**Kick-off: outdoor neutral grounding resistor, 2400 V, 1 A**

Plants on 4160 V systems want to keep running through a first earth fault. They need a resistor between the transformer or generator neutral and earth that limits the fault current and raises an alarm, housed in its own outdoor enclosure. We expect to sell 150 a year.

**Duty.** 1 A at 2400 V, 60 Hz, within 20% when hot, continuously until the fault is found. The element may rise 375 K at most, in air up to 40 °C. A remote relay needs a current signal and a neutral voltage signal. Its wiring must be reachable without opening the high-voltage space.

**Insulation.** 5.8 kV for 60 s on every unit, and 60 kV impulse. Our rule for that level is 90 mm of air from bare live metal to earthed metal and low-voltage gear, with 120 mm of creepage to earth.

**Site.** Rain, dust and sun; IP23, so a 12.5 mm probe must not enter. The customers' pads have four 5/8 in anchors at 1143 x 610 mm. Everything must stay within 1500 x 1100 mm in plan and 1150 mm in height.

**Handling.** 170 kg at most. Riggers lift from above at four points with vertical slings; the lift must bear twice the unit's weight.

**Connections.** Neutral and ground cables come up from below through M25 glands to NEMA two-hole lugs (14.3 mm holes, 44.45 mm apart). Their terminations need 280 mm from the floor of the enclosure to the lower lug hole. The station earth conductor takes a 1/2 in bolt.

**Cost.** Factory cost below US$3,000, with little money for tooling.

**Means.** We have machining, sheet-metal work, coating, coil winding, cable assembly and a high-voltage test bay. Regular suppliers cover castings, plastics and rubber mouldings, technical ceramics, extrusions, forgings, springs and electrical components.

# The design

## What one amp for days on end means

The resistance is 2400 V / 1 A = 2400 ohm, and the heat is 2400 W without a break. So this is a heater that must also hold off 60 kV. The first sets surface and airflow, the second sets distances. The anchors fix the stance: with 76 mm feet centred on a 1143 mm spacing, the enclosure is 1219 mm wide.

## Wire on ceramic

Stainless strip is the usual element for large fault currents. Here, strip of 5 x 0.2 mm has about 0.73 ohm a metre, so 2400 ohm would take 3.3 km. Nickel-chromium wire of 0.5 mm has 5.55 ohm a metre, and 432 m is enough.

I wind it on eight cordierite tubes, 50 mm outside and 400 mm long. On each, 340 turns at 1 mm pitch give 340 x π x 50.5 mm = 53.9 m, or 299 ohm. Each tube takes 300 V and 300 W. A layer of ceramic cement, 58 mm outside and 349 mm long, buries the wire; 300 W over its 0.064 m² is 4.7 kW/m². Four such tubes would be cheaper but would run at twice that load, which leaves little hope of staying under 375 K.

## One row, with the cool things beside it

Two rows of four would save width, but the upper tubes would sit in the hot air of the lower ones. I lay all eight side by side at 79 mm pitch, with 21 mm of air between them.

The width then adds up across the 1215 mm inside: 96 mm of air, 613 mm of bank, 95.5 mm of air, a 36 mm current sensor, 93 mm of air, 169 mm of terminal bar and 112.5 mm of air. The last gap leaves 22 mm for the customer's lug and bolt heads, or 17 mm if all the play in the bolt holes is used up.

## Insulation in two stages

If the tubes were held straight on earthed frames, the end insulators next to the neutral terminal would face the full 2400 V and the whole impulse. Instead, porcelain end insulators part the tubes from two bank frames, and standoffs part the frames from earth. A stainless tie joins the front frame to the middle link of the string, so no end insulator sees more than 1200 V.

The standoffs are porcelain, 100 mm high. Five ribs add about 15 mm of path each, for some 175 mm of creepage. Moulded polyester would cost less, but I don't want plastic carrying a bank that runs this hot.

## Clamping things that grow differently

Each tube stands between its end insulators on an M8 stainless rod. The hot rod grows more than the ceramic, by an estimated 1.7 mm. Eight disc springs outside the rear frame are pressed from 11.6 to 8.2 mm, so half of their 3.4 mm travel remains. The rod slides in the rear frame and doesn't push the standoffs apart. Tube ends and insulator seats are ground, so that the frames bear on all eight stacks.

Terminal bands have the same problem on a smaller scale. A sprung bolt draws each hoop tight, and a second bolt on its long ear clamps a link or lug solid. Contact pressure then doesn't depend on the grip on the tube.

## Air in, rain out

Air enters through 400 slots in the floor, passes between the tubes and leaves through 116 slots at the top of all four sides. Slots are 10 mm wide, against the 12.5 mm probe. The roof overhangs by 51 mm and turns down 51 mm, so the lowest outlet lies 14 mm above the lip's edge. Louvres would shelter the outlets without the overhang, but need a forming tool.

Covers lap the legs without gaskets, and their slots for the padlock ears stay open by up to 3 mm round the ears. Rain that creeps in runs out through the floor.

## Sheet metal that carries the load

Walls, rails, covers and roof are 2 mm galvanised sheet, laser cut, bent and powder coated. Stainless would last longer, but the cost target and the lack of tooling money decide for coated sheet and one thickness. Each end pan is wall, legs and foot in one piece. Holes stay clear of the bends, and corners have reliefs.

At 152 kg, twice the weight is 2982 N, or about 750 N for each of four M12 eyebolts. The pan's top flange alone would bend under that, so a 4 mm lifting angle beneath it takes the load to both legs. I don't count on four equal slings, because a stiff box can hang on two diagonal ones, at 2982 / 2 = 1491 N each. The angle's highest bending stress is where its long flange stops, 12 mm short of the leg: 1491 x 12 / (42 x 4² / 6) = 160 MPa. It is made of galvanised S250GD, which yields at 250 MPa or more. At 3 mm it would reach 199 MPa, and the DX51D of the other sheets has no guaranteed yield point.

Two cross channels and a mounting plate, all 3 mm galvanised, span the rails and carry the standoffs and sensors.

## Terminals and signals

The terminals are 40 x 5 mm tinned copper. The lug sets that size; 1 A would need almost none of it. Each bar stands on two standoffs, so it can't turn, and rises 180 mm to give the cable termination its height.

The ground lead runs through a window current sensor. A 100 kohm resistor at the neutral gives the voltage signal and loses 2400² / 100,000 = 58 W in a fault. Both signals go to a shorting block in a junction box outside on the rear rail. There is no fuse in the main path, because a blown one would unearth the system.

## Made here, fired elsewhere, bought

- **Laser and press brake:** pans, rails, covers, roof, channels, plate, frames, links and bars. Bands are laser cut too, then wrapped round a mandrel. The floor is punched, with one slot tool.
- **Ceramics supplier:** tubes are extruded; insulators and standoffs are turned before firing. Threads sit in steel inserts cemented into the standoffs, not in the ceramic.
- **Bought:** eyebolts, bonded seals, disc springs, sensor, sensing resistor, die-cast junction box, glands, clinch hardware and cable.

## Order of assembly

1. Clamp the bands on the tubes; wind, weld and bed the wire. Stack the tubes between the frames, link them and fit the tie.
2. Fit standoffs, terminals and sensors to the channels and mounting plate.
3. Bolt floor and rails between the pans, then plate and channels onto the rails.
4. Lower the bank onto its standoffs and connect the leads.
5. Fit lifting angles, vent rails, roof and eyebolts. Test, then hang the covers.

## Check against the brief

- **Current, within 20% hot:** to be tested; cold it is 2400 V / (8 x 299 ohm) = 1.00 A by calculation.
- **Element rise, 375 K:** to be tested; my estimate is 280 K.
- **Air, 90 mm:** not shown yet. On the drawn sizes, with all the play in the bolt holes used up, it is 95.5 - 3.5 = 92 mm from bank frame to sensor, 96 - 5.3 = 90.7 mm from bank frame to end wall and 93 - 2 = 91 mm from sensor to terminal bar. From terminal bar to end wall it is 112.5 - 5.3 = 107 mm, so the customer's lug and bolt heads may stand out 17 mm at most. Tubes at 80 mm pitch would have 1 mm more air between them, but would leave only 92 mm beside the sensor, and play could take that below 90 mm. Cutting and bending tolerances, the walls' flatness and the hot frame's growth aren't in these sums, and the end wall leaves only 0.7 mm for them. They must be added up before release, and the play cut if they take more. The gaps are still to be measured on each unit.
- **Creepage, 120 mm:** met, about 175 mm over a standoff.
- **5.8 kV and 60 kV:** to be tested.
- **IP23:** 10 mm slots keep the probe out; rain is to be tested.
- **Dust and sun:** not shown; the powder's resistance to sunlight and how often the insulators need cleaning are still to be settled.
- **Anchors and earth bolt:** met, with 17.5 mm holes at 1143 x 610 mm and a 14.3 mm hole on a leg.
- **Envelope:** met, 1321 x 946 x 1029 mm over roof, junction box and eyes, against 1500 x 1100 x 1150 mm.
- **Mass:** met, 152 kg against 170 kg.
- **Lift:** to be tested in a proof lift; of the load path only the lifting angle's bending is calculated, at 160 MPa with two diagonal slings. The angle's twist, since the eyes pull beside its long flange, and the vent bolts and legs have to be calculated first.
- **Cable connections:** met, with M25 glands, NEMA two-hole pads and 322 mm of height against the 280 mm asked.
- **Relay wiring:** met, through the outside box.
- **Cost:** not costed; parts and hours must be priced against the US$3,000 before release. Coated sheet, one main thickness and laser cutting without dedicated tools serve it.

Weak spots I accept: the junction box has a 4 mm drain, because water can creep in behind it, so it is only rainproof. It also stands out 30 mm beyond the roof. A broken wire can't be repaired under its cement; the whole element is replaced. The bank frames are live, so service needs the system isolated. An ear bent from each leg comes out through a slot in the cover and takes a padlock, so that the covers stay locked until then. Each cover needs two padlocks: on one alone, its far side could swing out once the screws are off.

design.py (build123d, millimetres) builds the pieces and their assembly, and ends with product, the parts list, where each made piece names the folder of its shop programs. Its other words: joins: how the copies of a body hold; after: joints that move first; cables: drawn only; order: each copy with the way it comes from, and how far; along: threaded on before the wire is fixed; yearly: how many are made in a year; spec: the ratings, loads, sizes and flows of such a product; harnesses: wires and cables with their ends, holds and runs, cut to length. Part 1 of 2:

FILE: design.py
"""Neutral grounding resistor, 1 A, 2400 ohm, 2400 V, in a ventilated outdoor enclosure."""
from math import cos, radians, sin

from build123d import *


# Enclosure
WIDTH, DEPTH, HEIGHT = 1219, 813, 965
SHEET = 2  # every bend has an inside radius of one thickness
KNEE = 2 * SHEET
RELIEF, CORNER_GAP, SEAM = 1.5, 0.3, 2
LEG, FOOT = 38, 76
PAN_TOP = 56
OVERHANG, LIP = 51, 51
RAIL_Z, RAIL_H, RAIL_BOLTS = 197, 102, 72
RAIL_FLANGE = 50
RAIL_TOP = RAIL_Z + RAIL_H / 2
LEG_X = WIDTH / 2 - LEG / 2
PANEL_L = WIDTH - 2 * KNEE - SEAM
RAIL_SPOTS = [(x, RAIL_Z + z) for x in (-LEG_X, LEG_X) for z in (-RAIL_BOLTS / 2, RAIL_BOLTS / 2)]
FLOOR_Z = RAIL_Z - RAIL_H / 2 + SHEET
FLOOR_BOLT_Z, FLOOR_BOLT_Y = 187, (-228, 0, 228)
FLOOR_FLANGE = 58
COVER_SCREW_Z, COVER_SCREW_PITCH = 272, 318
COVER_SPOTS = [(x, COVER_SCREW_Z + k * COVER_SCREW_PITCH) for x in (-LEG_X, LEG_X) for k in range(2)]
HANG_SPOTS = [(x, COVER_SCREW_Z + 2 * COVER_SCREW_PITCH) for x in (-LEG_X, LEG_X)]  # studs on which a cover hangs
HANG_SLOT = (10, 6.6)  # it hangs 0.3 low, so that its screws start
HASP_X, HASP_Z = LEG_X - LEG / 2 - SHEET, COVER_SCREW_Z + COVER_SCREW_PITCH / 2  # padlock ears, bent from the legs' edges
HASP_L, HASP_REACH, HASP_AT, HASP_HOLE, HASP_SLOT = 24, 24, 14, 10, (30, 7)  # they pass through slots in the covers
COVER_FOOT = RAIL_TOP + SEAM
COVER_TOP, COVER_RETURN = 922, 16
VENT_Z, VENT_FLANGE = 942, 30
SLOT_L, SLOT_W = 50, 10  # too narrow for a finger
VENT_PITCH, RAIL_VENTS, PAN_VENTS = (56, 14), 19, 10
SCREEN_X, SCREEN_PITCH, SCREEN_COUNT = -60, (62, 26), (16, 25)
BOND_D, BOND_Z = 14.3, 80  # earth bond for a 1/2 in bolt, on a land that is left bare
LEG_EARTH_Z, FLOOR_EARTH, ROOF_EARTH = 300, (-575, 260), (490, 170)  # studs for the earth jumpers
ANCHOR_D, ANCHOR_Y = 17.5, 305  # for 5/8 in anchors
EYE_X, EYE_Y = 585, 330
ROOF_HOLE, PAN_EYE_HOLE = 13, 16  # the roof's lies inside the seal's lip, the pan's takes up the bends' scatter
EYE_TURNS = (100, 20, 125, 130)
LIFT_IN, LIFT_OUT, LIFT_H, LIFT_T = 35, 19, 38, 4  # lifting angle, inward and outward from the eyes
LIFT_PLAY = 0.3  # at each end, so that it goes in between the coated legs; the vent bolts draw it shut
SEAL_T, EYE_SHANK, EYE_WASHER_T, CONTACT_T, STUD_L, STUD_COLLAR = 1.5, 30, 3, 1.3, 16, 2
NECK_HOLE, NECK_CLEAR = 9, 13  # ISO 8678 M8 carriage bolts: a square outside, a round hole behind it
M5_HOLE, M6_HOLE, M8_HOLE, M8_WIDE, COVER_HOLE, CLINCH_HOLE, STUD_HOLE = 5.5, 7.5, 9, 10, 8.5, 8.7, 6

# Resistor bank: eight tubes of 300 ohm in series
TUBES, TUBE_PITCH, BANK_X = 8, 79, -205
TUBE_L, TUBE_D, TUBE_BORE = 400, 50, 35
WIRE_D, TURNS, WIRE_PITCH = 0.5, 340, 1  # 54 m of 80/20 nickel-chromium at 5.55 ohm a metre, 300 W a tube
WINDING_L = TURNS * WIRE_PITCH
ANCHOR_TURNS, BAND_MARGIN = 3, 5  # at each end the wire runs up onto the margin of its band
BAND_W, BAND_T, EAR_ROUND, BAND_MOUTH = 14, 1.5, 3, 13  # the hoop ends 13 degrees each side of the ears
BAND_AT = WINDING_L / 2 + BAND_MARGIN + BAND_W / 2
BED_D, BED_L = 58, WINDING_L + 2 * BAND_MARGIN - 1  # the cement in which the wire is buried
DRAW_GAP, DRAW_HOLE, SHORT_EAR, EAR_HOLE, LONG_EAR = 3, 35, 42, 54, 61  # the gap is 1.4 on the thinnest tube as fired
BAND_KNEE, EAR_TOP = 1.5 * BAND_T, DRAW_GAP / 2 + BAND_T
BAND_NECK = ((TUBE_D + BAND_T) / 2 * sin(radians(BAND_MOUTH)) - BAND_KNEE * (1 - sin(radians(BAND_MOUTH)))
             - (DRAW_GAP + BAND_T) / 2) / cos(radians(BAND_MOUTH))
BAND_SPRING_L = 2.4  # four disc springs, 3.4 free: 270 N cold, 130 N when the hot hoop has grown 0.55
END_L, END_CORE, END_RIB, END_BORE, SPIGOT_D, SPIGOT_L = 36, 36, 56, 12, 33, 12
END_RIB_T, END_RIB_PITCH, CERAMIC_CHAMFER, MICA_T = 6, 12, 1.5, 1
BUSH_D, BUSH_L, BUSH_BORE, BUSH_FLANGE, BUSH_T, BUSH_HOLE = 11, 20, 8.5, 24, 2, 11.5
SPRING_L = 8.2  # eight disc springs, 11.6 free, 2 3/4 turns of their nut: 640 N cold, 380 N when the hot rod has grown 1.7
ROD_L, ROD_NUT_H = 520, 8
FRAME_Y = TUBE_L / 2 + END_L + MICA_T
FRAME_L, FRAME_H, FRAME_FOOT, FRAME_LIP, FRAME_BOLT, FRAME_SLOT = 613, 130, 60, 18, 36, 15
TUBE_X = [BANK_X + ((TUBES - 1) / 2 - k) * TUBE_PITCH for k in range(TUBES)]
LINK_T, LINK_L, LINK_HOLE, LINK_H, LINK_SLOT, TIE_SLOT = 1, TUBE_PITCH - BAND_T, 13, 20, 8, 11
CLIPS, CLIP_PITCH, CLIP_AT, CLIP_REACH, CLIP_RISE, CLIP_FOOT = 4, 200, 29, 16, 6, 2  # on the front frame's foot; the outer two hold the lead off its cut ends
TIE_L = FRAME_Y + CLIP_AT - BAND_AT

# Standoffs of the 5 kV class and what carries them
POST_L, POST_CORE, POST_RIB, SOCKET_D, SOCKET_L = 100, 50, 72, 30, 30
POST_RIB_T, POST_RIB_FIRST, POST_RIB_PITCH, SOCKET_KEY = 9, 14, 18, 2
INSERT_D, INSERT_L, INSERT_THREAD, INSERT_DRILL = 24, 28, 18, 22
TAP_D, TAP_PITCH, TAP_DRILL = 8, 1.25, 6.8
GROOVE_D, GROOVE_W, GROOVE_AT, CHAMFER = 20, 4, 16, 0.5
POST_FACE, POST_H = POST_CORE - 2 * CERAMIC_CHAMFER, POST_L + 2 * MICA_T
POST_SPAN, POST_Y = 400, FRAME_Y + FRAME_BOLT
CHANNEL_X = (BANK_X - POST_SPAN / 2, BANK_X + POST_SPAN / 2)
CHANNEL_W, DECK_T, DECK_L, DECK_FLANGE, DECK_BOLT_Y, DECK_SLOT = 80, 3, 772, 35, 370, 12
DECK_SPAN = DEPTH - 2 * (SHEET + RAIL_FLANGE + KNEE)
DECK_Z = RAIL_TOP + DECK_T
POST_TOP = DECK_Z + POST_H
AXIS_Z = POST_TOP + FRAME_H / 2
CONICAL_T, CONICAL5_T = 2, 1.2

# Terminal bay: bare live metal keeps 90 mm of air to all that is earthed, and to the sensor
PLATE_FROM, PLATE_TO, PLATE_BOLT_X = 185, 456, (215, 425)
BAR_X, BAR_Y = 383, (-30, -190)  # N, G
BAR_W, BAR_T, BAR_POSTS, BAR_TAIL, BAR_REACH, BAR_H, BAR_LUG = 40, 5, 86, 57, 112, 180, 11
BAR_SPOTS = [(BAR_X + side * BAR_POSTS / 2, y) for y in BAR_Y for side in (-1, 1)]
PAD_HOLE, PAD_PITCH, PAD_EDGE = 14.3, 44.45, 16  # NEMA two-hole pad
GLAND_X, GLAND_HOLE = BAR_X + BAR_REACH + 12, 25.3  # M25 gland hole; a cable rises straight past the foot to its lug
LEAD_Y = CLIP_REACH - CLIP_AT - FRAME_Y  # the ground lead, along the front frame and through the sensor
SENSOR_AT, SENSOR_HOLES, WINDOW_Z, SENSOR_W, SENSOR_T = (215, LEAD_Y), 142, 108, 80, 36
SENSING_AT, SENSING_HOLES, SENSING_H, SENSING_W = (BAR_X, 150), 130, 200, 100
UNIT_FOOT, CLAMP_Z = 5, 16
UNIT_SPOTS = [(x, y + side * holes / 2) for (x, y), holes in ((SENSOR_AT, SENSOR_HOLES), (SENSING_AT, SENSING_HOLES)) for side in (-1, 1)]
SIGNAL_X, SIGNAL_CLIP_Y, GROMMET_HOLE = 280, (-150, 40, 270), 16  # the relay wiring runs under the earthed plate
GROMMET_SPOTS = [(SIGNAL_X, y) for x, y in (SENSOR_AT, SENSING_AT)]
PLATE_EARTH, SIGNAL_EARTH = (420, -320), (225, 170)
RATING_SIZE, RATING_T, RATING_Z = (150, 100), 0.8, 740

# Junction box for the relay wiring, outside on the rear rail; x from its middle toward the bank
BOX_SIZE, BOX_WALL, BOX_Z, LID_T = (200, 100, 76), 3, 182, 4
BOX_ENTRY, BOX_BLOCK, BOX_EXIT, BOX_BOSS, BOX_POST = 60, -20, -62, 12, 14
BOX_DRAIN = 4  # lets out rain that creeps in between box and rail, as NEMA 3R asks
BOX_X = SIGNAL_X + BOX_ENTRY
BOX_SPOTS = [(-80, 20), (80, 20)]
LID_SPOTS = [(i * (BOX_SIZE[0] - BOX_POST) / 2, j * (BOX_SIZE[1] - BOX_POST) / 2) for i in (-1, 1) for j in (-1, 1)]
BLOCK_HOLES, BLOCK_W, BLOCK_H, BOX_THREAD = 72, 30, 28, 13
BLOCK_SPOTS = [(BOX_BLOCK, side * BLOCK_HOLES / 2) for side in (-1, 1)]
BOX_TAPS = [(x, y, BOX_WALL + BOX_BOSS) for x, y in BLOCK_SPOTS] + [(x, y, BOX_SIZE[2]) for x, y in LID_SPOTS]
POLES, POLE_PITCH = 4, 12  # sensor X1, sensor X2, earth, sensing resistor; the far clamp of each is the customer's

BASE = (Align.CENTER, Align.CENTER, Align.MIN)
HANG = (Align.CENTER, Align.CENTER, Align.MAX)
CORNER = (Align.MIN, Align.MIN)


def flange(side, reach, length, height, ears=0, t=SHEET):
    """A bend and its flange for a base on z = 0; the outer face stands at `reach` toward `side` degrees."""
    with BuildPart() as bent:
        with BuildSketch(Plane.XZ), Locations((reach - 2 * t, 2 * t)):
            Circle(2 * t)
            Circle(t, mode=Mode.SUBTRACT)
            Rectangle(2 * t, 2 * t, align=(Align.MIN, Align.MAX), mode=Mode.INTERSECT)
        extrude(amount=length / 2, both=True)
        with Locations((reach - t / 2, 0, 2 * t)):
            Box(t, length + 2 * ears, height - 2 * t, align=BASE)
    return Rot(Z=side) * bent.part


def tray(length, width, heights):
    """Four flanges toward +x, +y, -x and -y, with relieved corners."""
    with BuildPart() as pan:
        with BuildSketch():
            Rectangle(length - 2 * KNEE, width - 2 * KNEE)
            with GridLocations(length - 2 * KNEE, width - 2 * KNEE, 2, 2):
                Circle(RELIEF, mode=Mode.SUBTRACT)
        extrude(amount=SHEET)
        for side, height, across, along in zip(range(0, 360, 90), heights, (length, width) * 2, (width, length) * 2):
            add(flange(side, across / 2, along - 2 * (KNEE + RELIEF), height, RELIEF + SHEET - CORNER_GAP))
    return pan.part


def ribbed(core_d, rib_d, length, rib_t, ribs):
    """An insulator body with round-edged ribs at the heights `ribs`."""
    with BuildPart() as body:
        with BuildSketch(Plane.XZ) as section:
            with Locations([(0, z) for z in ribs]):
                SlotOverall(rib_d, rib_t)
            Rectangle(rib_d, length, align=CORNER, mode=Mode.INTERSECT)
            Rectangle(core_d / 2, length, align=CORNER)
            roots = section.vertices().filter_by(lambda v: abs(v.X - core_d / 2) < 0.01 and 0 < v.Y < length - 0.01)
            fillet(roots, rib_t / 3)
        revolve(axis=Axis.Z)
    return body.part


def ring(outside, bore, height):
    with BuildPart() as part:
        Cylinder(outside / 2, height, align=BASE)
        Hole(bore / 2)
    return part.part


def make_end_pan():
    """Lies on its outer face, with y up the enclosure."""
    with BuildPart() as pan:
        add(Pos(Y=HEIGHT / 2) * tray(DEPTH, HEIGHT, (LEG, PAN_TOP, LEG, FOOT)))
        for side in (-1, 1):
            add(Plane((side * (DEPTH / 2 - SHEET), HASP_Z, 0), x_dir=(0, 0, 1), z_dir=(side, 0, 0)).location
                * flange(0, LEG + KNEE, HASP_L, HASP_REACH))
        tips = pan.edges().filter_by(Axis.Z).group_by(Axis.X)
        fillet(tips[0] + tips[-1], 6)
        with BuildSketch(Plane.XY.offset(LEG + SHEET)), Locations((0, HASP_Z)), GridLocations(DEPTH + 2 * (HASP_AT - SHEET), 0, 2, 1):
            Circle(HASP_HOLE / 2)
        extrude(amount=SHEET, mode=Mode.SUBTRACT)
        with BuildSketch():
            with Locations([(y, FLOOR_BOLT_Z) for y in FLOOR_BOLT_Y]):
                Rectangle(NECK_HOLE, NECK_HOLE)
            with Locations((0, VENT_Z)), GridLocations(*VENT_PITCH, PAN_VENTS, 2):
                SlotOverall(SLOT_L, SLOT_W)
        extrude(amount=SHEET, mode=Mode.SUBTRACT)
        with BuildSketch(Plane.YZ):
            with Locations([(z, LEG / 2) for x, z in RAIL_SPOTS if x > 0]):
                Rectangle(NECK_HOLE, NECK_HOLE)
            with Locations((VENT_Z, LEG / 2)):
                Circle(M8_HOLE / 2)
            with Locations([(z, LEG / 2) for x, z in COVER_SPOTS if x > 0]):
                Circle(CLINCH_HOLE / 2)
            with Locations([(z, LEG / 2) for x, z in HANG_SPOTS if x > 0]):
                Circle(STUD_HOLE / 2)
        extrude(amount=DEPTH, both=True, mode=Mode.SUBTRACT)
        with BuildSketch(Plane.YZ):
            with Locations((BOND_Z, LEG / 2)):
                Circle(BOND_D / 2)
            with Locations((LEG_EARTH_Z, LEG / 2)):
                Circle(STUD_HOLE / 2)
        extrude(amount=DEPTH, mode=Mode.SUBTRACT)
        with BuildSketch(Plane.XZ), Locations((0, FOOT / 2)), GridLocations(2 * ANCHOR_Y, 0, 2, 1):
            Circle(ANCHOR_D / 2)
        extrude(amount=-SHEET, mode=Mode.SUBTRACT)
        with BuildSketch(Plane.XZ.offset(-HEIGHT)), Locations((0, WIDTH / 2 - EYE_X)):
            Circle(STUD_HOLE / 2)
            with GridLocations(2 * EYE_Y, 0, 2, 1):
                Circle(PAN_EYE_HOLE / 2)
        extrude(amount=SHEET, mode=Mode.SUBTRACT)
    return pan.part


def make_lifting_angle():
    """Lies under a pan's top flange, and carries its two eyebolts to the legs, which take them in their own plane."""
    reach, width = DEPTH / 2 - SHEET - LIFT_PLAY, LIFT_IN + LIFT_OUT - 2 * LIFT_T
    with BuildPart() as angle:
        with BuildSketch():
            with Locations((LIFT_OUT, 0)):
                Rectangle(width, 2 * reach - 4 * LIFT_T, align=(Align.MAX, Align.CENTER))
            Circle(M6_HOLE / 2, mode=Mode.SUBTRACT)
            with GridLocations(0, 2 * EYE_Y, 1, 2):
                Circle(PAN_EYE_HOLE / 2, mode=Mode.SUBTRACT)
        extrude(amount=LIFT_T)
        add(flange(180, LIFT_IN, 2 * reach - 6 * LIFT_T, LIFT_H, t=LIFT_T))
        for side in (90, 270):
            add(Pos(X=LIFT_OUT - (width - LIFT_T) / 2) * flange(side, reach, width - LIFT_T, LIFT_H, t=LIFT_T))
        with BuildSketch(Plane.XZ), Locations((LEG_X - EYE_X, HEIGHT - SHEET - VENT_Z)):
            Circle(M8_WIDE / 2)
        extrude(amount=reach, both=True, mode=Mode.SUBTRACT)
    return angle.part


def make_lower_rail(hand=-1):
    with BuildPart() as rail:
        with BuildSketch():
            Rectangle(PANEL_L, RAIL_H - 2 * KNEE)
            with GridLocations(2 * LEG_X, RAIL_BOLTS, 2, 2):
                Circle(NECK_CLEAR / 2, mode=Mode.SUBTRACT)
        extrude(amount=SHEET)
        for side in (90, 270):
            add(flange(side, RAIL_H / 2, PANEL_L, RAIL_FLANGE))
        with BuildSketch(Plane.XZ), Locations([(hand * x, DEPTH / 2 - SHEET - DECK_BOLT_Y) for x in CHANNEL_X + PLATE_BOLT_X]):
            Circle(CLINCH_HOLE / 2)
        extrude(amount=-RAIL_H, mode=Mode.SUBTRACT)
    return rail.part


def make_rear_rail():
    with BuildPart() as rail:
        add(make_lower_rail(hand=1))
        with BuildSketch():
            with Locations((SIGNAL_X, BOX_Z - RAIL_Z)):
                Circle(GLAND_HOLE / 2)
            with Locations([(BOX_X - x, BOX_Z - RAIL_Z + y) for x, y in BOX_SPOTS]):
                Circle(CLINCH_HOLE / 2)
        extrude(amount=SHEET, mode=Mode.SUBTRACT)
    return rail.part


def make_vent_rail():
    with BuildPart() as rail:
        with BuildSketch():
            with Locations((0, COVER_TOP + SEAM - VENT_Z)):
                Rectangle(PANEL_L, HEIGHT - KNEE - COVER_TOP - SEAM, align=(Align.CENTER, Align.MIN))
            with GridLocations(*VENT_PITCH, RAIL_VENTS, 2):
                SlotOverall(SLOT_L, SLOT_W, mode=Mode.SUBTRACT)
            with GridLocations(2 * LEG_X, 0, 2, 1):
                SlotOverall(DECK_SLOT, M8_HOLE, mode=Mode.SUBTRACT)
        extrude(amount=SHEET)
        add(flange(90, HEIGHT - VENT_Z, WIDTH - 2 * (PAN_TOP + SEAM), VENT_FLANGE))
    return rail.part


def make_cover():
    with BuildPart() as cover:
        with BuildSketch():
            with Locations((0, COVER_FOOT + KNEE)):
                Rectangle(PANEL_L, COVER_TOP - COVER_FOOT - 2 * KNEE, align=(Align.CENTER, Align.MIN))
            with Locations(COVER_SPOTS):
                Circle(COVER_HOLE / 2, mode=Mode.SUBTRACT)
            with Locations(HANG_SPOTS):
                SlotOverall(*HANG_SLOT, mode=Mode.SUBTRACT)
            with Locations((-HASP_X, HASP_Z), (HASP_X, HASP_Z)):
                SlotOverall(*HASP_SLOT, rotation=90, mode=Mode.SUBTRACT)
        extrude(amount=SHEET)
        for side, reach in ((90, COVER_TOP), (270, -COVER_FOOT)):
            add(flange(side, reach, WIDTH - 2 * (LEG + SEAM), COVER_RETURN))
    return cover.part


def make_roof():
    with BuildPart() as roof:
        add(tray(WIDTH + 2 * OVERHANG, DEPTH + 2 * OVERHANG, [LIP] * 4))
        with GridLocations(2 * EYE_X, 2 * EYE_Y, 2, 2):
            Hole(ROOF_HOLE / 2)
    return roof.part


def make_floor_screen():
    reach, depth = WIDTH / 2 - SHEET, DEPTH - 2 * (SHEET + KNEE + 1)
    with BuildPart() as floor:
        with BuildSketch():
            Rectangle(2 * (reach - KNEE), depth)
            with Locations((SCREEN_X, 0)), GridLocations(*SCREEN_PITCH, *SCREEN_COUNT):
                SlotOverall(SLOT_L, SLOT_W, mode=Mode.SUBTRACT)
            with Locations([(GLAND_X, y) for y in BAR_Y]):
                Circle(GLAND_HOLE / 2, mode=Mode.SUBTRACT)
            with Locations(FLOOR_EARTH):
                Circle(STUD_HOLE / 2, mode=Mode.SUBTRACT)
        extrude(amount=SHEET)
        for side in (0, 180):
            add(flange(side, reach, depth, FLOOR_FLANGE))
        with BuildSketch(Plane.YZ), Locations([(y, FLOOR_BOLT_Z - FLOOR_Z) for y in FLOOR_BOLT_Y]):
            Circle(NECK_CLEAR / 2)
        extrude(amount=reach, both=True, mode=Mode.SUBTRACT)
    return floor.part


def make_cross_channel():
    with BuildPart() as channel:
        with BuildSketch():
            Rectangle(CHANNEL_W - 4 * DECK_T, DECK_L)
            with GridLocations(0, 2 * DECK_BOLT_Y, 1, 2):
                SlotOverall(DECK_SLOT, M6_HOLE, rotation=90, mode=Mode.SUBTRACT)
            with GridLocations(0, 2 * POST_Y, 1, 2):
                Circle(M8_HOLE / 2, mode=Mode.SUBTRACT)
        extrude(amount=DECK_T)
        for side in (0, 180):
            add(flange(side, CHANNEL_W / 2, DECK_SPAN, DECK_FLANGE, t=DECK_T))
    return channel.part


def make_mounting_plate():
    with BuildPart() as plate:
        with BuildSketch():
            with Locations(((PLATE_FROM + PLATE_TO) / 2, 0)):
                Rectangle(PLATE_TO - PLATE_FROM - 4 * DECK_T, DECK_L)
            with Locations([(x, 0) for x in PLATE_BOLT_X]), GridLocations(0, 2 * DECK_BOLT_Y, 1, 2):
                SlotOverall(DECK_SLOT, M6_HOLE, rotation=90, mode=Mode.SUBTRACT)
            for d, spots in ((M8_HOLE, BAR_SPOTS), (GROMMET_HOLE, GROMMET_SPOTS), (STUD_HOLE, [PLATE_EARTH, SIGNAL_EARTH]),
                             (M5_HOLE, UNIT_SPOTS + [(SIGNAL_X - CLIP_REACH, y) for y in SIGNAL_CLIP_Y])):
                with Locations(spots):
                    Circle(d / 2, mode=Mode.SUBTRACT)
        extrude(amount=DECK_T)
        for side, reach in ((0, PLATE_TO), (180, -PLATE_FROM)):
            add(Pos(Z=DECK_T) * Rot(X=180) * flange(side, reach, DECK_SPAN, DECK_FLANGE, t=DECK_T))
    return plate.part


def make_bank_frame():
    with BuildPart() as frame:
        with BuildSketch():
            Rectangle(FRAME_L, FRAME_H - 2 * KNEE)
            with GridLocations(TUBE_PITCH, 0, TUBES, 1):
                Circle(BUSH_HOLE / 2, mode=Mode.SUBTRACT)
        extrude(amount=SHEET)
        for side, height in ((90, FRAME_LIP), (270, FRAME_FOOT)):
            add(flange(side, FRAME_H / 2, FRAME_L, height))
        with BuildSketch(Plane.XZ):
            with Locations((0, FRAME_BOLT)), GridLocations(POST_SPAN, 0, 2, 1):
                SlotOverall(FRAME_SLOT, M8_WIDE, rotation=90)
            with Locations((0, CLIP_AT)):
                Circle(M5_HOLE / 2)  # for the frame tie
                with GridLocations(CLIP_PITCH, 0, CLIPS, 1):
                    Circle(M5_HOLE / 2)
        extrude(amount=FRAME_H, mode=Mode.SUBTRACT)
    return frame.part


def socket():
    """A standoff's socket, sanded before firing, with a groove that keys the cement."""
    with BuildPart() as room:
        Cylinder(SOCKET_D / 2, SOCKET_L, align=HANG)
        with Locations((0, 0, -POST_RIB_FIRST)):
            Torus(SOCKET_D / 2 - 1, SOCKET_KEY + 1)
    return room.part


def make_standoff():
    with BuildPart() as post:
        add(ribbed(POST_CORE, POST_RIB, POST_L, POST_RIB_T, range(POST_RIB_FIRST, POST_L, POST_RIB_PITCH)))
        levels = post.edges().filter_by(GeomType.CIRCLE).group_by(Axis.Z)
        chamfer(levels[0] + levels[-1], CERAMIC_CHAMFER)
        with Locations(Rot(X=180), Pos(Z=POST_L)):
            add(socket(), mode=Mode.SUBTRACT)
    return post.part


def make_insert():
    """The groove and a knurl key it into the cement."""
    with BuildPart() as insert:
        Cylinder(INSERT_D / 2, INSERT_L, align=HANG)
        chamfer(insert.edges().sort_by(Axis.Z)[-1], CHAMFER)
        add(Pos(Z=-GROOVE_AT - GROOVE_W) * ring(INSERT_D, GROOVE_D, GROOVE_W), mode=Mode.SUBTRACT)
        Hole(TAP_D / 2, INSERT_THREAD)
        Hole(TAP_DRILL / 2, INSERT_DRILL)
    return insert.part


def make_cement():
    """Fills the socket round and under the insert, which a jig holds flush."""
    with BuildPart() as cement:
        add(socket())
        Hole(INSERT_D / 2, INSERT_L)
        add(Pos(Z=-GROOVE_AT - GROOVE_W) * ring(INSERT_D, GROOVE_D, GROOVE_W))
    return cement.part


def make_standoff_pad():
    return ring(POST_FACE, M8_HOLE, MICA_T)


def make_core_tube():
    with BuildPart() as tube:
        Cylinder(TUBE_D / 2, TUBE_L)
        Hole(TUBE_BORE / 2)
    return tube.part


def make_winding():
    with BuildPart() as winding:
        Cylinder(TUBE_D / 2 + WIRE_D, WINDING_L / 2, align=BASE)
        with Locations((0, 0, WINDING_L / 2 - WIRE_PITCH)):
            Cylinder(TUBE_D / 2 + BAND_T + WIRE_D, (ANCHOR_TURNS + 1) * WIRE_PITCH, align=BASE)
        with Locations((0, 0, WINDING_L / 2)):
            Cylinder(TUBE_D / 2 + BAND_T, BAND_MARGIN, align=BASE, mode=Mode.SUBTRACT)
        mirror(about=Plane.XY)
        Hole(TUBE_D / 2)
    return winding.part


def make_wire_bedding():
    """Ceramic cement: it runs in between the turns, and buries them, their welds and the bands' margins."""
    with BuildPart() as bed:
        Cylinder(BED_D / 2, BED_L)
        Hole(TUBE_D / 2)
        add(make_winding(), mode=Mode.SUBTRACT)
        with Locations(Pos(Z=WINDING_L / 2), Rot(X=180) * Pos(Z=WINDING_L / 2)):
            Cylinder(TUBE_D / 2 + BAND_T, BAND_MARGIN, align=BASE, mode=Mode.SUBTRACT)
    return bed.part


def make_terminal_band():
    """A sprung bolt across the open gap draws the hoop tight; a second one clamps a link or lug solid on the long ear."""
    with BuildPart() as band:
        with BuildSketch():
            with BuildLine():
                hoop = CenterArc((0, 0), (TUBE_D + BAND_T) / 2, 180, BAND_MOUTH - 180)
                neck = PolarLine(hoop @ 1, BAND_NECK, BAND_MOUTH - 90)
                knee = JernArc(neck @ 1, neck % 1, BAND_KNEE, 90 - BAND_MOUTH)
                Line(knee @ 1, (SHORT_EAR, (knee @ 1).Y))
            trace(line_width=BAND_T)
        extrude(amount=BAND_W / 2, both=True)
        with Locations(Pos(Z=-BAND_W / 2) * Rot(Z=BAND_MOUTH)):
            Cylinder(TUBE_D / 2 + BAND_T, BAND_MARGIN, 180 - BAND_MOUTH, align=(Align.NONE, Align.NONE, Align.MAX))
        Hole(TUBE_D / 2)
        mirror(about=Plane.XZ)
        with Locations((SHORT_EAR, DRAW_GAP / 2)):
            Box(LONG_EAR - SHORT_EAR, BAND_T, BAND_W, align=(Align.MIN, Align.MIN, Align.CENTER))
        fillet(band.edges().filter_by(Axis.Y).filter_by_position(Axis.X, SHORT_EAR, LONG_EAR), EAR_ROUND)
        with Locations([Pos(X=x) * Rot(X=90) for x in (DRAW_HOLE, EAR_HOLE)]):
            Hole(M5_HOLE / 2)
    return band.part


def make_end_insulator():
    with BuildPart() as end:
        add(ribbed(END_CORE, END_RIB, END_L, END_RIB_T, range(END_L - END_RIB_T // 2, 0, -END_RIB_PITCH)))
        Cylinder(SPIGOT_D / 2, END_L + SPIGOT_L, align=BASE)
        chamfer(end.edges().sort_by(Axis.Z)[-1], CERAMIC_CHAMFER)
        Hole(END_BORE / 2)
    return end.part


def make_mica_washer():
    return ring(END_CORE, BUSH_HOLE, MICA_T)


def make_rod_bush():
    """Centres frame and end insulator on the rod; at the rear it slides with the nut, and guides the disc springs."""
    with BuildPart() as bush:
        Cylinder(BUSH_FLANGE / 2, BUSH_T, align=BASE)
        Cylinder(BUSH_D / 2, BUSH_L, align=HANG)
        chamfer(bush.edges().sort_by(Axis.Z)[0], CHAMFER)
        Hole(BUSH_BORE / 2)
    return bush.part


def make_series_link():
    """Hangs between two long ears; its slots and its thin legs take up the tubes' scatter."""
    with BuildPart() as link:
        with BuildSketch():
            Rectangle(LINK_L - 4 * LINK_T, BAND_W)
            SlotOverall(TIE_SLOT, M5_HOLE, mode=Mode.SUBTRACT)
        extrude(amount=LINK_T)
        for side in (0, 180):
            add(flange(side, LINK_L / 2, BAND_W, LINK_H, t=LINK_T))
        fillet(link.edges().filter_by(Axis.X).group_by(Axis.Z)[-1], EAR_ROUND)
        with BuildSketch(Plane.YZ), Locations((0, LINK_HOLE)):
            SlotOverall(LINK_SLOT, M5_HOLE, rotation=90)
        extrude(amount=LINK_L, both=True, mode=Mode.SUBTRACT)
    return link.part


def make_frame_tie():
    """Holds frames and rods at the middle of the string, so that no end insulator sees over 1200 V."""
    with BuildPart() as tie:
        with BuildSketch():
            RectangleRounded(BAND_W, TIE_L + BAND_W + 4, EAR_ROUND)
            with GridLocations(0, TIE_L, 1, 2):
                SlotOverall(LINK_SLOT, M5_HOLE, rotation=90, mode=Mode.SUBTRACT)
        extrude(amount=LINK_T)
    return tie.part


def make_terminal_bar():
    """Stands on two standoffs, so that it can't turn; the pad is high enough for a 5 kV termination under it."""
    with BuildPart() as bar:
        with BuildSketch():
            with Locations((-BAR_TAIL, 0)):
                Rectangle(BAR_TAIL + BAR_REACH - 2 * BAR_T, BAR_W, align=(Align.MIN, Align.CENTER))
            with GridLocations(BAR_POSTS, 0, 2, 1):
                Circle(M8_WIDE / 2, mode=Mode.SUBTRACT)
            with GridLocations(0, 2 * BAR_LUG, 1, 2):
                Circle(M5_HOLE / 2, mode=Mode.SUBTRACT)
        extrude(amount=BAR_T)
        add(flange(0, BAR_REACH, BAR_W, BAR_H, t=BAR_T))
        fillet(bar.edges().filter_by(Axis.Z).group_by(Axis.X)[0] + bar.edges().filter_by(Axis.X).group_by(Axis.Z)[-1], 6)
        with BuildSketch(Plane.YZ), Locations((0, BAR_H - PAD_EDGE), (0, BAR_H - PAD_EDGE - PAD_PITCH)):
            Circle(PAD_HOLE / 2)
        extrude(amount=BAR_REACH, mode=Mode.SUBTRACT)
    return bar.part


def make_rating_plate():
    with BuildPart() as plate:
        with BuildSketch():
            RectangleRounded(*RATING_SIZE, 5)
        extrude(amount=RATING_T)
    return plate.part


# Bought parts
def hexagon(across, height):
    with BuildPart() as part:
        with BuildSketch():
            RegularPolygon(across / 2, 6, major_radius=False)
        extrude(amount=height)
    return part.part


def make_hex_bolt(d, across, head, length, collar=0):
    with BuildPart() as bolt:
        add(hexagon(across, head))
        if collar:
            Cylinder(collar / 2, head / 5, align=BASE)
        Cylinder(d / 2, length, align=HANG)
    return bolt.part


def make_nut(d, across, height, collar=0):
    with BuildPart() as nut:
        add(hexagon(across, height))
        if collar:
            Cylinder(collar / 2, height / 5, align=BASE)
        Hole(d / 2)
    return nut.part


def make_carriage_bolt():
    with BuildPart() as bolt:
        with BuildSketch(Plane.XZ):
            with BuildLine():
                Polyline((0, 4.5), (0, -16), (4, -16), (4, 0), (9, 0), (9, 0.6))
                TangentArc((0, 4.5), (9, 0.6), tangent=(1, 0))
            make_face()
        revolve(axis=Axis.Z)
        Box(8, 8, 3, align=HANG)
    return bolt.part


def make_rod(d, length, align):
    with BuildPart() as rod:
        Cylinder(d / 2, length, align=align)
    return rod.part


def make_weld_stud():
    with BuildPart() as stud:
        Cylinder(14 / 2, STUD_COLLAR, align=HANG)
        Cylinder(6 / 2, STUD_L, align=BASE)
    return stud.part


def make_eyebolt():
    with BuildPart() as eye:
        Cylinder(28 / 2, 5, align=BASE)
        with Locations((0, 0, 5)):
            Cone(22 / 2, 13 / 2, 9, align=BASE)
        with Locations(Pos(Z=33) * Rot(X=90)):
            Torus(21, 6)
        Cylinder(12 / 2, EYE_SHANK, align=HANG)
    return eye.part


def make_gland():  # its seal drawn shut
    with BuildPart() as gland:
        add(hexagon(30, 5))
        Cylinder(28 / 2, 32, align=BASE)
        fillet(gland.edges().sort_by(Axis.Z)[-1], 4)
        add(Pos(Z=11) * hexagon(30, 14))
        Cylinder(25 / 2, 15, align=HANG)
        Hole(8 / 2)
    return gland.part


def make_grommet():
    with BuildPart() as grommet:
        Cylinder(GROMMET_HOLE / 2 + 1.5, DECK_T + 4)
        add(Pos(Z=-DECK_T / 2) * ring(2 * GROMMET_HOLE, GROMMET_HOLE, DECK_T), mode=Mode.SUBTRACT)
        Hole(10 / 2)
    return grommet.part


def make_clip(bore):
    with BuildPart() as clip:
        with BuildSketch(Plane.XZ):
            with Locations((-CLIP_REACH, 0)):
                Rectangle(CLIP_REACH + 6, CLIP_FOOT, align=CORNER)
            with Locations((-CLIP_REACH, CLIP_RISE)):
                Circle(CLIP_RISE)
                Circle(bore / 2, mode=Mode.SUBTRACT)
        extrude(amount=6, both=True)
        Hole(M5_HOLE / 2)
    return clip.part


def unit_foot(width, holes):
    with BuildPart() as foot:
        with BuildSketch():
            RectangleRounded(width, holes + 16, 4)
            with GridLocations(0, holes, 1, 2):
                Circle(M5_HOLE / 2, mode=Mode.SUBTRACT)
        extrude(amount=UNIT_FOOT)
    return foot.part


def make_current_sensor():
    with BuildPart() as sensor:
        with BuildSketch(Plane.YZ):
            Rectangle(SENSOR_W, WINDOW_Z, align=(Align.CENTER, Align.MIN))
            with Locations((0, WINDOW_Z)):
                Circle(120 / 2)
                Circle(56 / 2, mode=Mode.SUBTRACT)
        extrude(amount=SENSOR_T / 2, both=True)
        add(unit_foot(SENSOR_T, SENSOR_HOLES))
    return sensor.part


def make_sensing_resistor():
    with BuildPart() as unit:
        add(ribbed(60, 94, SENSING_H, 8, range(48, SENSING_H - 10, 18)))
        Box(SENSING_W, SENSING_W, 32, align=BASE)
        add(unit_foot(SENSING_W, SENSING_HOLES))
        with Locations((0, 0, SENSING_H)):
            Cylinder(5 / 2, 12, align=BASE)
            add(make_nut(5, 8, 5))
    return unit.part


def make_terminal_block():
    with BuildPart() as block:
        add(unit_foot(BLOCK_W, BLOCK_HOLES))
        Box(BLOCK_W, POLES * POLE_PITCH + 4, BLOCK_H, align=BASE)
        with Locations((0, 0, BLOCK_H)), GridLocations(BLOCK_W / 2, POLE_PITCH, 2, POLES):
            Hole(7 / 2, 5)
    return block.part


def make_junction_box():
    length, height, depth = BOX_SIZE
    with BuildPart() as box:
        Box(*BOX_SIZE, align=BASE)
        fillet(box.edges().filter_by(Axis.Z), 2 * BOX_WALL)
        with BuildSketch(Plane.XY.offset(BOX_WALL)):
            Rectangle(length - 2 * BOX_WALL, height - 2 * BOX_WALL)
            with Locations(LID_SPOTS):
                Rectangle(BOX_POST, BOX_POST, mode=Mode.SUBTRACT)
        extrude(amount=depth, mode=Mode.SUBTRACT)
        with Locations(BLOCK_SPOTS):
            Cylinder(BOX_POST / 2, BOX_WALL + BOX_BOSS, align=BASE)
        with Locations(BOX_TAPS):
            Hole(5 / 2, BOX_THREAD)
        with Locations(BOX_SPOTS):
            Hole(M6_HOLE / 2)
        with Locations((BOX_ENTRY, 0, BOX_WALL), Pos(BOX_EXIT, -height / 2, depth / 2) * Rot(X=90)):
            Hole(GLAND_HOLE / 2, BOX_WALL)
        with Locations(Pos(BOX_ENTRY, -height / 2, depth / 2) * Rot(X=90)):
            Hole(BOX_DRAIN / 2, BOX_WALL)
    return box.part


def make_box_lid():  # its gasket is left out
    with BuildPart() as lid:
        with BuildSketch():
            RectangleRounded(*BOX_SIZE[:2], 2 * BOX_WALL)
            with Locations(LID_SPOTS):
                Circle(M5_HOLE / 2, mode=Mode.SUBTRACT)
        extrude(amount=LID_T)
    return lid.part


# Places
def facing(point, way, x=None):
    return Plane(point, x_dir=x, z_dir=way).location


def behind(seat, grip):
    """The place of a nut or washer on the far side of what a bolt clamps."""
    return seat * Pos(Z=-grip) * Rot(X=180)


def both_sides(*places):
    return [turn * place for turn in (Rot(), Rot(Z=180)) for place in places]

UP, DOWN, FRONT, REAR, LEFT, RIGHT = (0, 0, 1), (0, 0, -1), (0, -1, 0), (0, 1, 0), (-1, 0, 0), (1, 0, 0)
FACE_Y, EAR_Z = -DEPTH / 2, AXIS_Z - EAR_HOLE
BANDS = [(x, -side * BAND_AT, side) for x in TUBE_X for side in (1, -1)]  # x, y, the long ear's side
LINKS = [(x - TUBE_PITCH / 2 - (-1) ** k * (EAR_TOP - BAND_T / 2), (-1) ** k * BAND_AT) for k, x in enumerate(TUBE_X[:-1])]
EAR_LUGS = [(TUBE_X[0] + EAR_TOP, -BAND_AT, EAR_Z), (TUBE_X[-1] + DRAW_GAP / 2, -BAND_AT, EAR_Z)]  # N, G
BAR_LUGS = [(BAR_X, y + side * BAR_LUG, POST_TOP + BAR_T) for y in BAR_Y for side in (-1, 1)][:3]  # N, sensing, G
LEAD_CLIP_X = [BANK_X + (k - (CLIPS - 1) / 2) * CLIP_PITCH for k in range(CLIPS)]
BOX = facing((BOX_X, DEPTH / 2 - SHEET, BOX_Z), REAR, LEFT)
# Clinch studs, each with its grip and its piece: 1-4 covers, 5-6 legs, 7-8 pan tops, 9-10 plate, 11 floor
STUDS = [*zip(both_sides(*[facing((x, FACE_Y + SHEET, z), FRONT) for x, z in HANG_SPOTS]), [2 * SHEET] * 4, (f"End pan-{k}" for k in (2, 1, 1, 2))),
         *zip(both_sides(facing((LEG_X, FACE_Y, LEG_EARTH_Z), REAR)), [SHEET] * 2, ("End pan-1", "End pan-2")),
         *zip(both_sides(facing((EYE_X, 0, HEIGHT), DOWN)), [SHEET + LIFT_T] * 2, ("End pan-1", "End pan-2")),
         (facing((*PLATE_EARTH, RAIL_TOP), UP), DECK_T, "Mounting plate-1"), (facing((*SIGNAL_EARTH, DECK_Z), DOWN), DECK_T, "Mounting plate-1"),
         (facing((*FLOOR_EARTH, FLOOR_Z), UP), SHEET, "Floor screen-1")]
ROOF_STUDS = both_sides(facing((*ROOF_EARTH, HEIGHT - STUD_COLLAR), DOWN))
STUD_SEATS = [place * Pos(Z=grip) for place, grip, piece in STUDS] + ROOF_STUDS

if __name__ == "__main__":
    pan, angle, vent_rail, cover = make_end_pan(), make_lifting_angle(), make_vent_rail(), make_cover()
    channel, frame, standoff, insert, cement = make_cross_channel(), make_bank_frame(), make_standoff(), make_insert(), make_cement()
    tube, winding, bedding, band, link = make_core_tube(), make_winding(), make_wire_bedding(), make_terminal_band(), make_series_link()
    end_insulator, mica, pad, bush, bar = make_end_insulator(), make_mica_washer(), make_standoff_pad(), make_rod_bush(), make_terminal_bar()
    carriage_bolt, weld_stud, eyebolt, gland, grommet = make_carriage_bolt(), make_weld_stud(), make_eyebolt(), make_gland(), make_grommet()
    rod, stud, lead_clip, signal_clip = make_rod(8, ROD_L, HANG), make_rod(6, STUD_L, BASE), make_clip(7.7), make_clip(5.8)
    bolt5, bolt6 = make_hex_bolt(5, 8, 3.5, 16), make_hex_bolt(6, 10, 4, 12)
    post_bolt, flange_bolt = make_hex_bolt(8, 13, 5.3, 20), make_hex_bolt(8, 13, 8.1, 20, 18)
    nut5, nut6, nut8, nut12 = make_nut(5, 8, 5), make_nut(6, 10, 5.2), make_nut(8, 13, 8, 17.9), make_nut(12, 18, 12)
    rod_nut, jam_nut, gland_nut = make_nut(8, 13, ROD_NUT_H), make_nut(8, 13, 4), make_nut(25, 32, 6)
    conical5, contact6, conical8 = ring(11, 5.3, CONICAL5_T), ring(14, 6.1, CONTACT_T), ring(18, 8.4, CONICAL_T)
    springs, band_springs = ring(22.5, 11.2, SPRING_L), ring(12.5, 5.2, BAND_SPRING_L)
    seal, washer12 = ring(22, 12, SEAL_T), ring(37, 13, EYE_WASHER_T)
    clinch = ring(11, 6, 4) + Pos(Z=-0.9) * ring(CLINCH_HOLE, 6, 0.9)

    # Carriage bolts: 1-8 lower rails, 9-14 floor
    frame_seats = (both_sides(*[facing((x, FACE_Y, z), FRONT) for x, z in RAIL_SPOTS])
                   + both_sides(*[facing((WIDTH / 2, y, FLOOR_BOLT_Z), RIGHT) for y in FLOOR_BOLT_Y]))
    vent_seats = both_sides(*[facing((x, FACE_Y - SHEET, VENT_Z), FRONT) for x in (-LEG_X, LEG_X)])
    cover_seats = both_sides(*[facing((x, FACE_Y - SHEET, z), FRONT) for x, z in COVER_SPOTS])
    # Deck bolts: 1-4 channels, 5-8 plate, 9-10 junction box
    deck_seats = ([Pos(x, y, DECK_Z) for x in CHANNEL_X + PLATE_BOLT_X for y in (-DECK_BOLT_Y, DECK_BOLT_Y)]
                  + [BOX * Pos(x, y, BOX_WALL) for x, y in BOX_SPOTS])
    eye_seats = [Pos(x, y, HEIGHT + SHEET) for x in (EYE_X, -EYE_X) for y in (-EYE_Y, EYE_Y)]
    # Glands with their grips: N, G, into the junction box, out of it
    gland_seats = [*[(facing((GLAND_X, y, FLOOR_Z), DOWN), SHEET) for y in BAR_Y], (behind(BOX * Pos(X=BOX_ENTRY), SHEET), SHEET + BOX_WALL),
                   (BOX * facing((BOX_EXIT, -BOX_SIZE[1] / 2, BOX_SIZE[2] / 2), FRONT), BOX_WALL)]
    posts = [Pos(x, y, DECK_Z) for x, y in [(x, y) for x in CHANNEL_X for y in (-POST_Y, POST_Y)] + BAR_SPOTS]
    post_ends = [post * end for post in posts for end in (Pos(Z=MICA_T) * Rot(X=180), Pos(Z=POST_H - MICA_T))]
    post_seats = ([behind(post, DECK_T) for post in posts]
                  + [post * Pos(Z=POST_H + t) for post, t in zip(posts, [SHEET] * 4 + [BAR_T] * 4)])
    axes = [facing((x, 0, AXIS_Z), FRONT, RIGHT) for x in TUBE_X]
    stack_ends = [axis * turn * Pos(Z=-TUBE_L / 2 - END_L) for turn in (Rot(X=180), Rot()) for axis in axes]
    bush_seats = [behind(p, MICA_T + SHEET + t) for p, t in zip(stack_ends, [0] * TUBES + [SPRING_L] * TUBES)]
    draw_seats = [facing((x + side * EAR_TOP, y, AXIS_Z - DRAW_HOLE), (side, 0, 0)) for x, y, side in BANDS]
    frame_clips = [Pos(x, -FRAME_Y - CLIP_AT, POST_TOP + SHEET) * Rot(Z=-90) for x in LEAD_CLIP_X]
    plate_clips = [Pos(SIGNAL_X - CLIP_REACH, y, RAIL_TOP) * Rot(Y=180) for y in SIGNAL_CLIP_Y]
    # M5 bolts with their grips: 1-14 links, 15-16 frame tie, 17-20 frame clips, 21-22 end bands, 23-25 bars, 26-28 plate clips, 29-32 sensors.
    # Ring lugs, under 1 mm thick, are left out of the grips
    small_seats = ([(facing((x + side * (LINK_L / 2 - LINK_T), y, EAR_Z), (-side, 0, 0)), LINK_T + BAND_T) for x, y in LINKS for side in (1, -1)]
                   + [(Pos(BANK_X, -BAND_AT, POST_TOP), 2 * LINK_T), (Pos(BANK_X, -BAND_AT - TIE_L, POST_TOP + SHEET), SHEET + LINK_T)]
                   + [(place * Pos(Z=CLIP_FOOT), CLIP_FOOT + SHEET) for place in frame_clips]
                   + [(facing(at, way), BAND_T) for at, way in zip(EAR_LUGS, (RIGHT, LEFT))]
                   + [(Pos(at), BAR_T) for at in BAR_LUGS]
                   + [(place * Pos(Z=CLIP_FOOT), CLIP_FOOT + DECK_T) for place in plate_clips]
                   + [(Pos(x, y, DECK_Z + UNIT_FOOT), UNIT_FOOT + DECK_T) for x, y in UNIT_SPOTS])

    assembly = Compound(children=[
        *[p * pan for p in both_sides(facing((WIDTH / 2, 0, 0), LEFT, FRONT))],  # End pan
        facing((0, FACE_Y + SHEET, RAIL_Z), REAR, LEFT) * make_lower_rail(),  # Lower rail-1
        facing((0, -FACE_Y - SHEET, RAIL_Z), FRONT, RIGHT) * make_rear_rail(),  # Rear rail-1
        *[p * vent_rail for p in both_sides(facing((0, FACE_Y - SHEET, VENT_Z), REAR, LEFT))],  # Vent rail
        *[p * angle for p in both_sides(Pos(EYE_X, 0, HEIGHT - SHEET) * Rot(X=180))],  # Lifting angle
        *[p * cover for p in both_sides(facing((0, FACE_Y - SHEET, 0), REAR, LEFT))],  # Cover
        Pos(Z=HEIGHT + SHEET) * Rot(X=180) * make_roof(),  # Roof-1
        Pos(Z=FLOOR_Z) * make_floor_screen(),  # Floor screen-1
        facing((0, SHEET - FACE_Y, RATING_Z), REAR, LEFT) * make_rating_plate(),  # Rating plate-1
        *[p * carriage_bolt for p in frame_seats],  # Frame bolt
        *[behind(p, 2 * SHEET) * nut8 for p in frame_seats],  # Frame nut
        *[p * flange_bolt for p in vent_seats],  # Vent bolt
        *[behind(p, 2 * SHEET + LIFT_PLAY + LIFT_T) * nut8 for p in vent_seats],  # Vent nut
        *[p * clinch for p in [behind(p, 2 * SHEET) for p in cover_seats] + [behind(p, DECK_T + SHEET) for p in deck_seats]],  # Clinch nut
        *[p * contact6 for p in cover_seats],  # Cover washer
        *[p * Pos(Z=CONTACT_T) * bolt6 for p in cover_seats],  # Cover screw
        *[p * stud for p, grip, piece in STUDS],  # Clinch stud
        *[p * weld_stud for p in ROOF_STUDS],  # Weld stud
        *[p * contact6 for p in STUD_SEATS],  # Stud washer
        *[p * Pos(Z=CONTACT_T) * nut6 for p in STUD_SEATS],  # Stud nut
        *[p * seal for p in eye_seats],  # Sealing washer
        *[p * Pos(Z=SEAL_T) * Rot(Z=turn) * eyebolt for p, turn in zip(eye_seats, EYE_TURNS)],  # Eyebolt
        *[behind(p, 2 * SHEET + LIFT_T) * washer12 for p in eye_seats],  # Eyebolt washer
        *[behind(p, 2 * SHEET + LIFT_T + EYE_WASHER_T) * nut12 for p in eye_seats],  # Eyebolt nut
        *[p * gland for p, grip in gland_seats],  # Cable gland
        *[behind(p, grip) * gland_nut for p, grip in gland_seats],  # Gland nut
        *[Pos(x, 0, DECK_Z) * Rot(X=180) * channel for x in CHANNEL_X],  # Cross channel
        Pos(Z=RAIL_TOP) * make_mounting_plate(),  # Mounting plate-1
        *[p * contact6 for p in deck_seats],  # Deck washer
        *[p * Pos(Z=CONTACT_T) * bolt6 for p in deck_seats],  # Deck bolt
        *[p * Pos(Z=MICA_T) * standoff for p in posts],  # Standoff
        *[p * insert for p in post_ends],  # Insert
        *[p * cement for p in post_ends],  # Cement
        *[p * pad for p in post_ends],  # Standoff pad
        *[p * conical8 for p in post_seats],  # Standoff washer
        *[p * Pos(Z=CONICAL_T) * post_bolt for p in post_seats],  # Standoff bolt
        *[Pos(X=BANK_X) * p * frame for p in both_sides(facing((0, -FRAME_Y, AXIS_Z), FRONT, RIGHT))],  # Bank frame
        *[p * tube for p in axes],  # Core tube
        *[p * winding for p in axes],  # Winding
        *[p * bedding for p in axes],  # Wire bedding
        *[facing((x, y, AXIS_Z), (0, -side, 0), DOWN) * band for x, y, side in BANDS],  # Terminal band
        *[p * band_springs for p in draw_seats],  # Band springs
        *[p * Pos(Z=BAND_SPRING_L) * bolt5 for p in draw_seats],  # Band bolt
        *[behind(p, 2 * EAR_TOP) * nut5 for p in draw_seats],  # Band nut
        *[p * end_insulator for p in stack_ends],  # End insulator
        *[behind(p, 0) * mica for p in stack_ends],  # Mica washer
        *[behind(p, MICA_T + SHEET) * springs for p in stack_ends[TUBES:]],  # Disc springs
        *[p * bush for p in bush_seats],  # Rod bush
        *[p * Pos(Z=ROD_L / 2) * rod for p in axes],  # Through-rod
        *[p * Pos(Z=BUSH_T) * rod_nut for p in bush_seats],  # Rod nut
        *[p * Pos(Z=BUSH_T + ROD_NUT_H) * jam_nut for p in bush_seats[:TUBES]],  # Jam nut
        *[Pos(x, y, EAR_Z - LINK_HOLE) * link for x, y in LINKS],  # Series link
        Pos(BANK_X, -BAND_AT - TIE_L / 2, POST_TOP - LINK_T) * make_frame_tie(),  # Frame tie-1
        *[Pos(BAR_X, y, POST_TOP) * bar for y in BAR_Y],  # Terminal bar
        Pos(*SENSOR_AT, DECK_Z) * make_current_sensor(),  # Current sensor-1
        Pos(*SENSING_AT, DECK_Z) * make_sensing_resistor(),  # Sensing resistor-1
        *[Pos(x, y, RAIL_TOP + DECK_T / 2) * grommet for x, y in GROMMET_SPOTS],  # Grommet
        *[p * lead_clip for p in frame_clips + plate_clips[2:]],  # Cable clip
        *[p * signal_clip for p in plate_clips[:2]],  # Signal clip
        *[p * conical5 for p, grip in small_seats],  # Spring washer M5
        *[p * Pos(Z=CONICAL5_T) * bolt5 for p, grip in small_seats],  # Bolt M5
        *[behind(p, grip) * nut5 for p, grip in small_seats],  # Nut M5
        BOX * make_junction_box(),  # Junction box-1
        BOX * Pos(Z=BOX_SIZE[2]) * make_box_lid(),  # Box lid-1
        BOX * Pos(BOX_BLOCK, 0, BOX_WALL + BOX_BOSS) * make_terminal_block(),  # Terminal block-1
        *[BOX * Pos(x, y, z + t) * bolt5 for (x, y, z), t in zip(BOX_TAPS, [UNIT_FOOT] * 2 + [LID_T] * 4)],  # Box screw
    ])


# Steps of assembly, pieces and wire ends
def copies(name, first, last=None, step=1):
    return [f"{name}-{k}" for k in range(first, (last or first) + 1, step)]


def put(names, way, travel=40):
    return {"put": names, "from": way, "travel": travel}


def reach(names, *moves):
    return {"put": names, "path": moves}


def stack(names, numbers, *moves):
    """Washer, screw or nut in turn, each by the same moves."""
    return [reach([f"{name}-{k}" for k in numbers], *moves) for name in names]


def small_bolts(numbers, way, *onward):
    """Washers and bolts from `way`, nuts from the other side."""
    move = [20 * v for v in way]
    return [*stack(("Spring washer M5", "Bolt M5"), numbers, move, *onward), *stack(["Nut M5"], numbers, [-v for v in move], *onward)]


def standoff_bolts(first, last, way):
    return [put(copies("Standoff washer", first, last), way, 10), put(copies("Standoff bolt", first, last), way, 20)]


def standoff_group(k):
    steps = [{"put": [f"Standoff-{k}"]}]
    for n, way in ((2 * k - 1, DOWN), (2 * k, UP)):
        steps += [put([f"Insert-{n}"], way), {"put": [f"Cement-{n}"], "in_place": "poured"}, put([f"Standoff pad-{n}"], way)]
    return {"group": f"standoff-{k}", "steps": steps}


def element_group(k):
    steps = [{"put": [f"Core tube-{k}"]}]
    for n, side in ((2 * k - 1, 1), (2 * k, -1)):
        steps += [put([f"Terminal band-{n}"], (0, -side, 0)), *stack(("Band springs", "Band bolt"), [n], (40 * side, 0, 0)),
                  put([f"Band nut-{n}"], (-side, 0, 0))]
    return {"group": f"element-{k}", "steps": [
        *steps, {"put": [f"Winding-{k}"], "in_place": "wound"}, {"put": [f"Wire bedding-{k}"], "in_place": "poured"}]}


def pan_group(k, front_nut, rear_nut, front_stud, rear_stud):
    return {"group": f"pan-{k}", "steps": [
        {"put": [f"End pan-{k}"]},
        put([*copies("Clinch nut", front_nut, front_nut + 1), f"Clinch stud-{front_stud}"], REAR, 20),
        put([*copies("Clinch nut", rear_nut, rear_nut + 1), f"Clinch stud-{rear_stud}"], FRONT, 20),
        put([f"Clinch stud-{4 + k}"], (0, (-1) ** k, 0), 20), put([f"Clinch stud-{6 + k}"], UP, 20)]}


def made(name, material, finish, **more):
    return {name: {"folder": name.lower().replace(" ", "_"), "material": material, "finish": finish, **more}}


def threaded(name, finish, male, d, pitch, start, end, material="stainless steel 304"):
    return {"bought": name, "finish": finish, "material": material,
            "threads": [{"male": male, "d": d, "pitch": pitch, "from": [0, 0, start], "to": [0, 0, end]}]}


def lug(on, at, out, stud=UP, size=5):
    return {"on": on, "by": f"ring M{size}", "at": at, "out": out, "row": stud}


def stud_lug(k, out):
    """A ring lug on the bare land round stud seat k."""
    seat = Plane(STUD_SEATS[k - 1])
    return lug(f"Clinch stud-{k}" if k <= len(STUDS) else f"Weld stud-{k - len(STUDS)}", tuple(seat.origin), out, tuple(seat.z_dir), 6)


def jumper(name, after, start, end, *way, wire="6 mm2"):
    return {"name": name, "after": after, "ends": {"a": start, "b": end}, "runs": [["a", *way, "b"]],
            "wires": [["PE", "a.1", "b.1", f"{wire} green-yellow", 1]]}


def power_cable(net, start, end, amps):
    return {"kind": "1x6 silicone cable, 5 kV, 200 C", "d": 7.5, "from": start, "to": end, "cores": [[net, "1", "1", "white", amps]]}


def clamps(on, at, out, row):
    return {"on": on, "by": "ferrule", "at": at, "out": out, "row": row, "pitch": POLE_PITCH}


GREY = "#c4c7c5 paint"  # light grey powder
GALVANISED, STAINLESS = "galvanised steel DX51D", "stainless steel 304"
FLANGE_NUT = threaded("DIN 6923 M8 serrated flange nut", "stainless steel", False, 8, 1.25, 0, 8)
LOCK_NUT = threaded("DIN 980 M5 all-metal lock nut", "stainless steel", False, 5, 0.8, 0, 5)
CONTACT_WASHER = "NF E 25-511 M6 serrated contact washer"
CORNERS = ((-1, -1), (1, -1), (1, 1), (-1, 1))
CLINCH_NUTS = [f"End pan-{k}" for k in (2, 2, 1, 1, 1, 1, 2, 2)] + ["Lower rail-1", "Rear rail-1"] * 4 + ["Rear rail-1"] * 2
ON_STUD, ON_DECK, ON_COVER = ("Stud washer", "Stud nut"), ("Deck washer", "Deck bolt"), ("Cover washer", "Cover screw")
CONTROL, CLIP_RUN, SIGNAL_Z = "AWG16 silicone", CLIP_PITCH + 2, RAIL_TOP - CLIP_RISE
ROOF_WIRE = "6 mm2 silicone"  # it hangs in the hot air over the bank
OUT_FRONT, OUT_REAR, OUT_TOP = (0, -DEPTH, 0), (0, DEPTH, 0), (0, 0, HEIGHT)

product = {
    "name": "Outdoor neutral grounding resistor, 2400 V, 1 A",
    "yearly": 150,
    "pieces": {
        **made("End pan", GALVANISED, GREY), **made("Lower rail", GALVANISED, GREY), **made("Rear rail", GALVANISED, GREY),
        **made("Vent rail", GALVANISED, GREY), **made("Cover", GALVANISED, GREY), **made("Roof", GALVANISED, GREY),
        **made("Floor screen", GALVANISED, "zinc steel"), **made("Cross channel", GALVANISED, "zinc steel"),
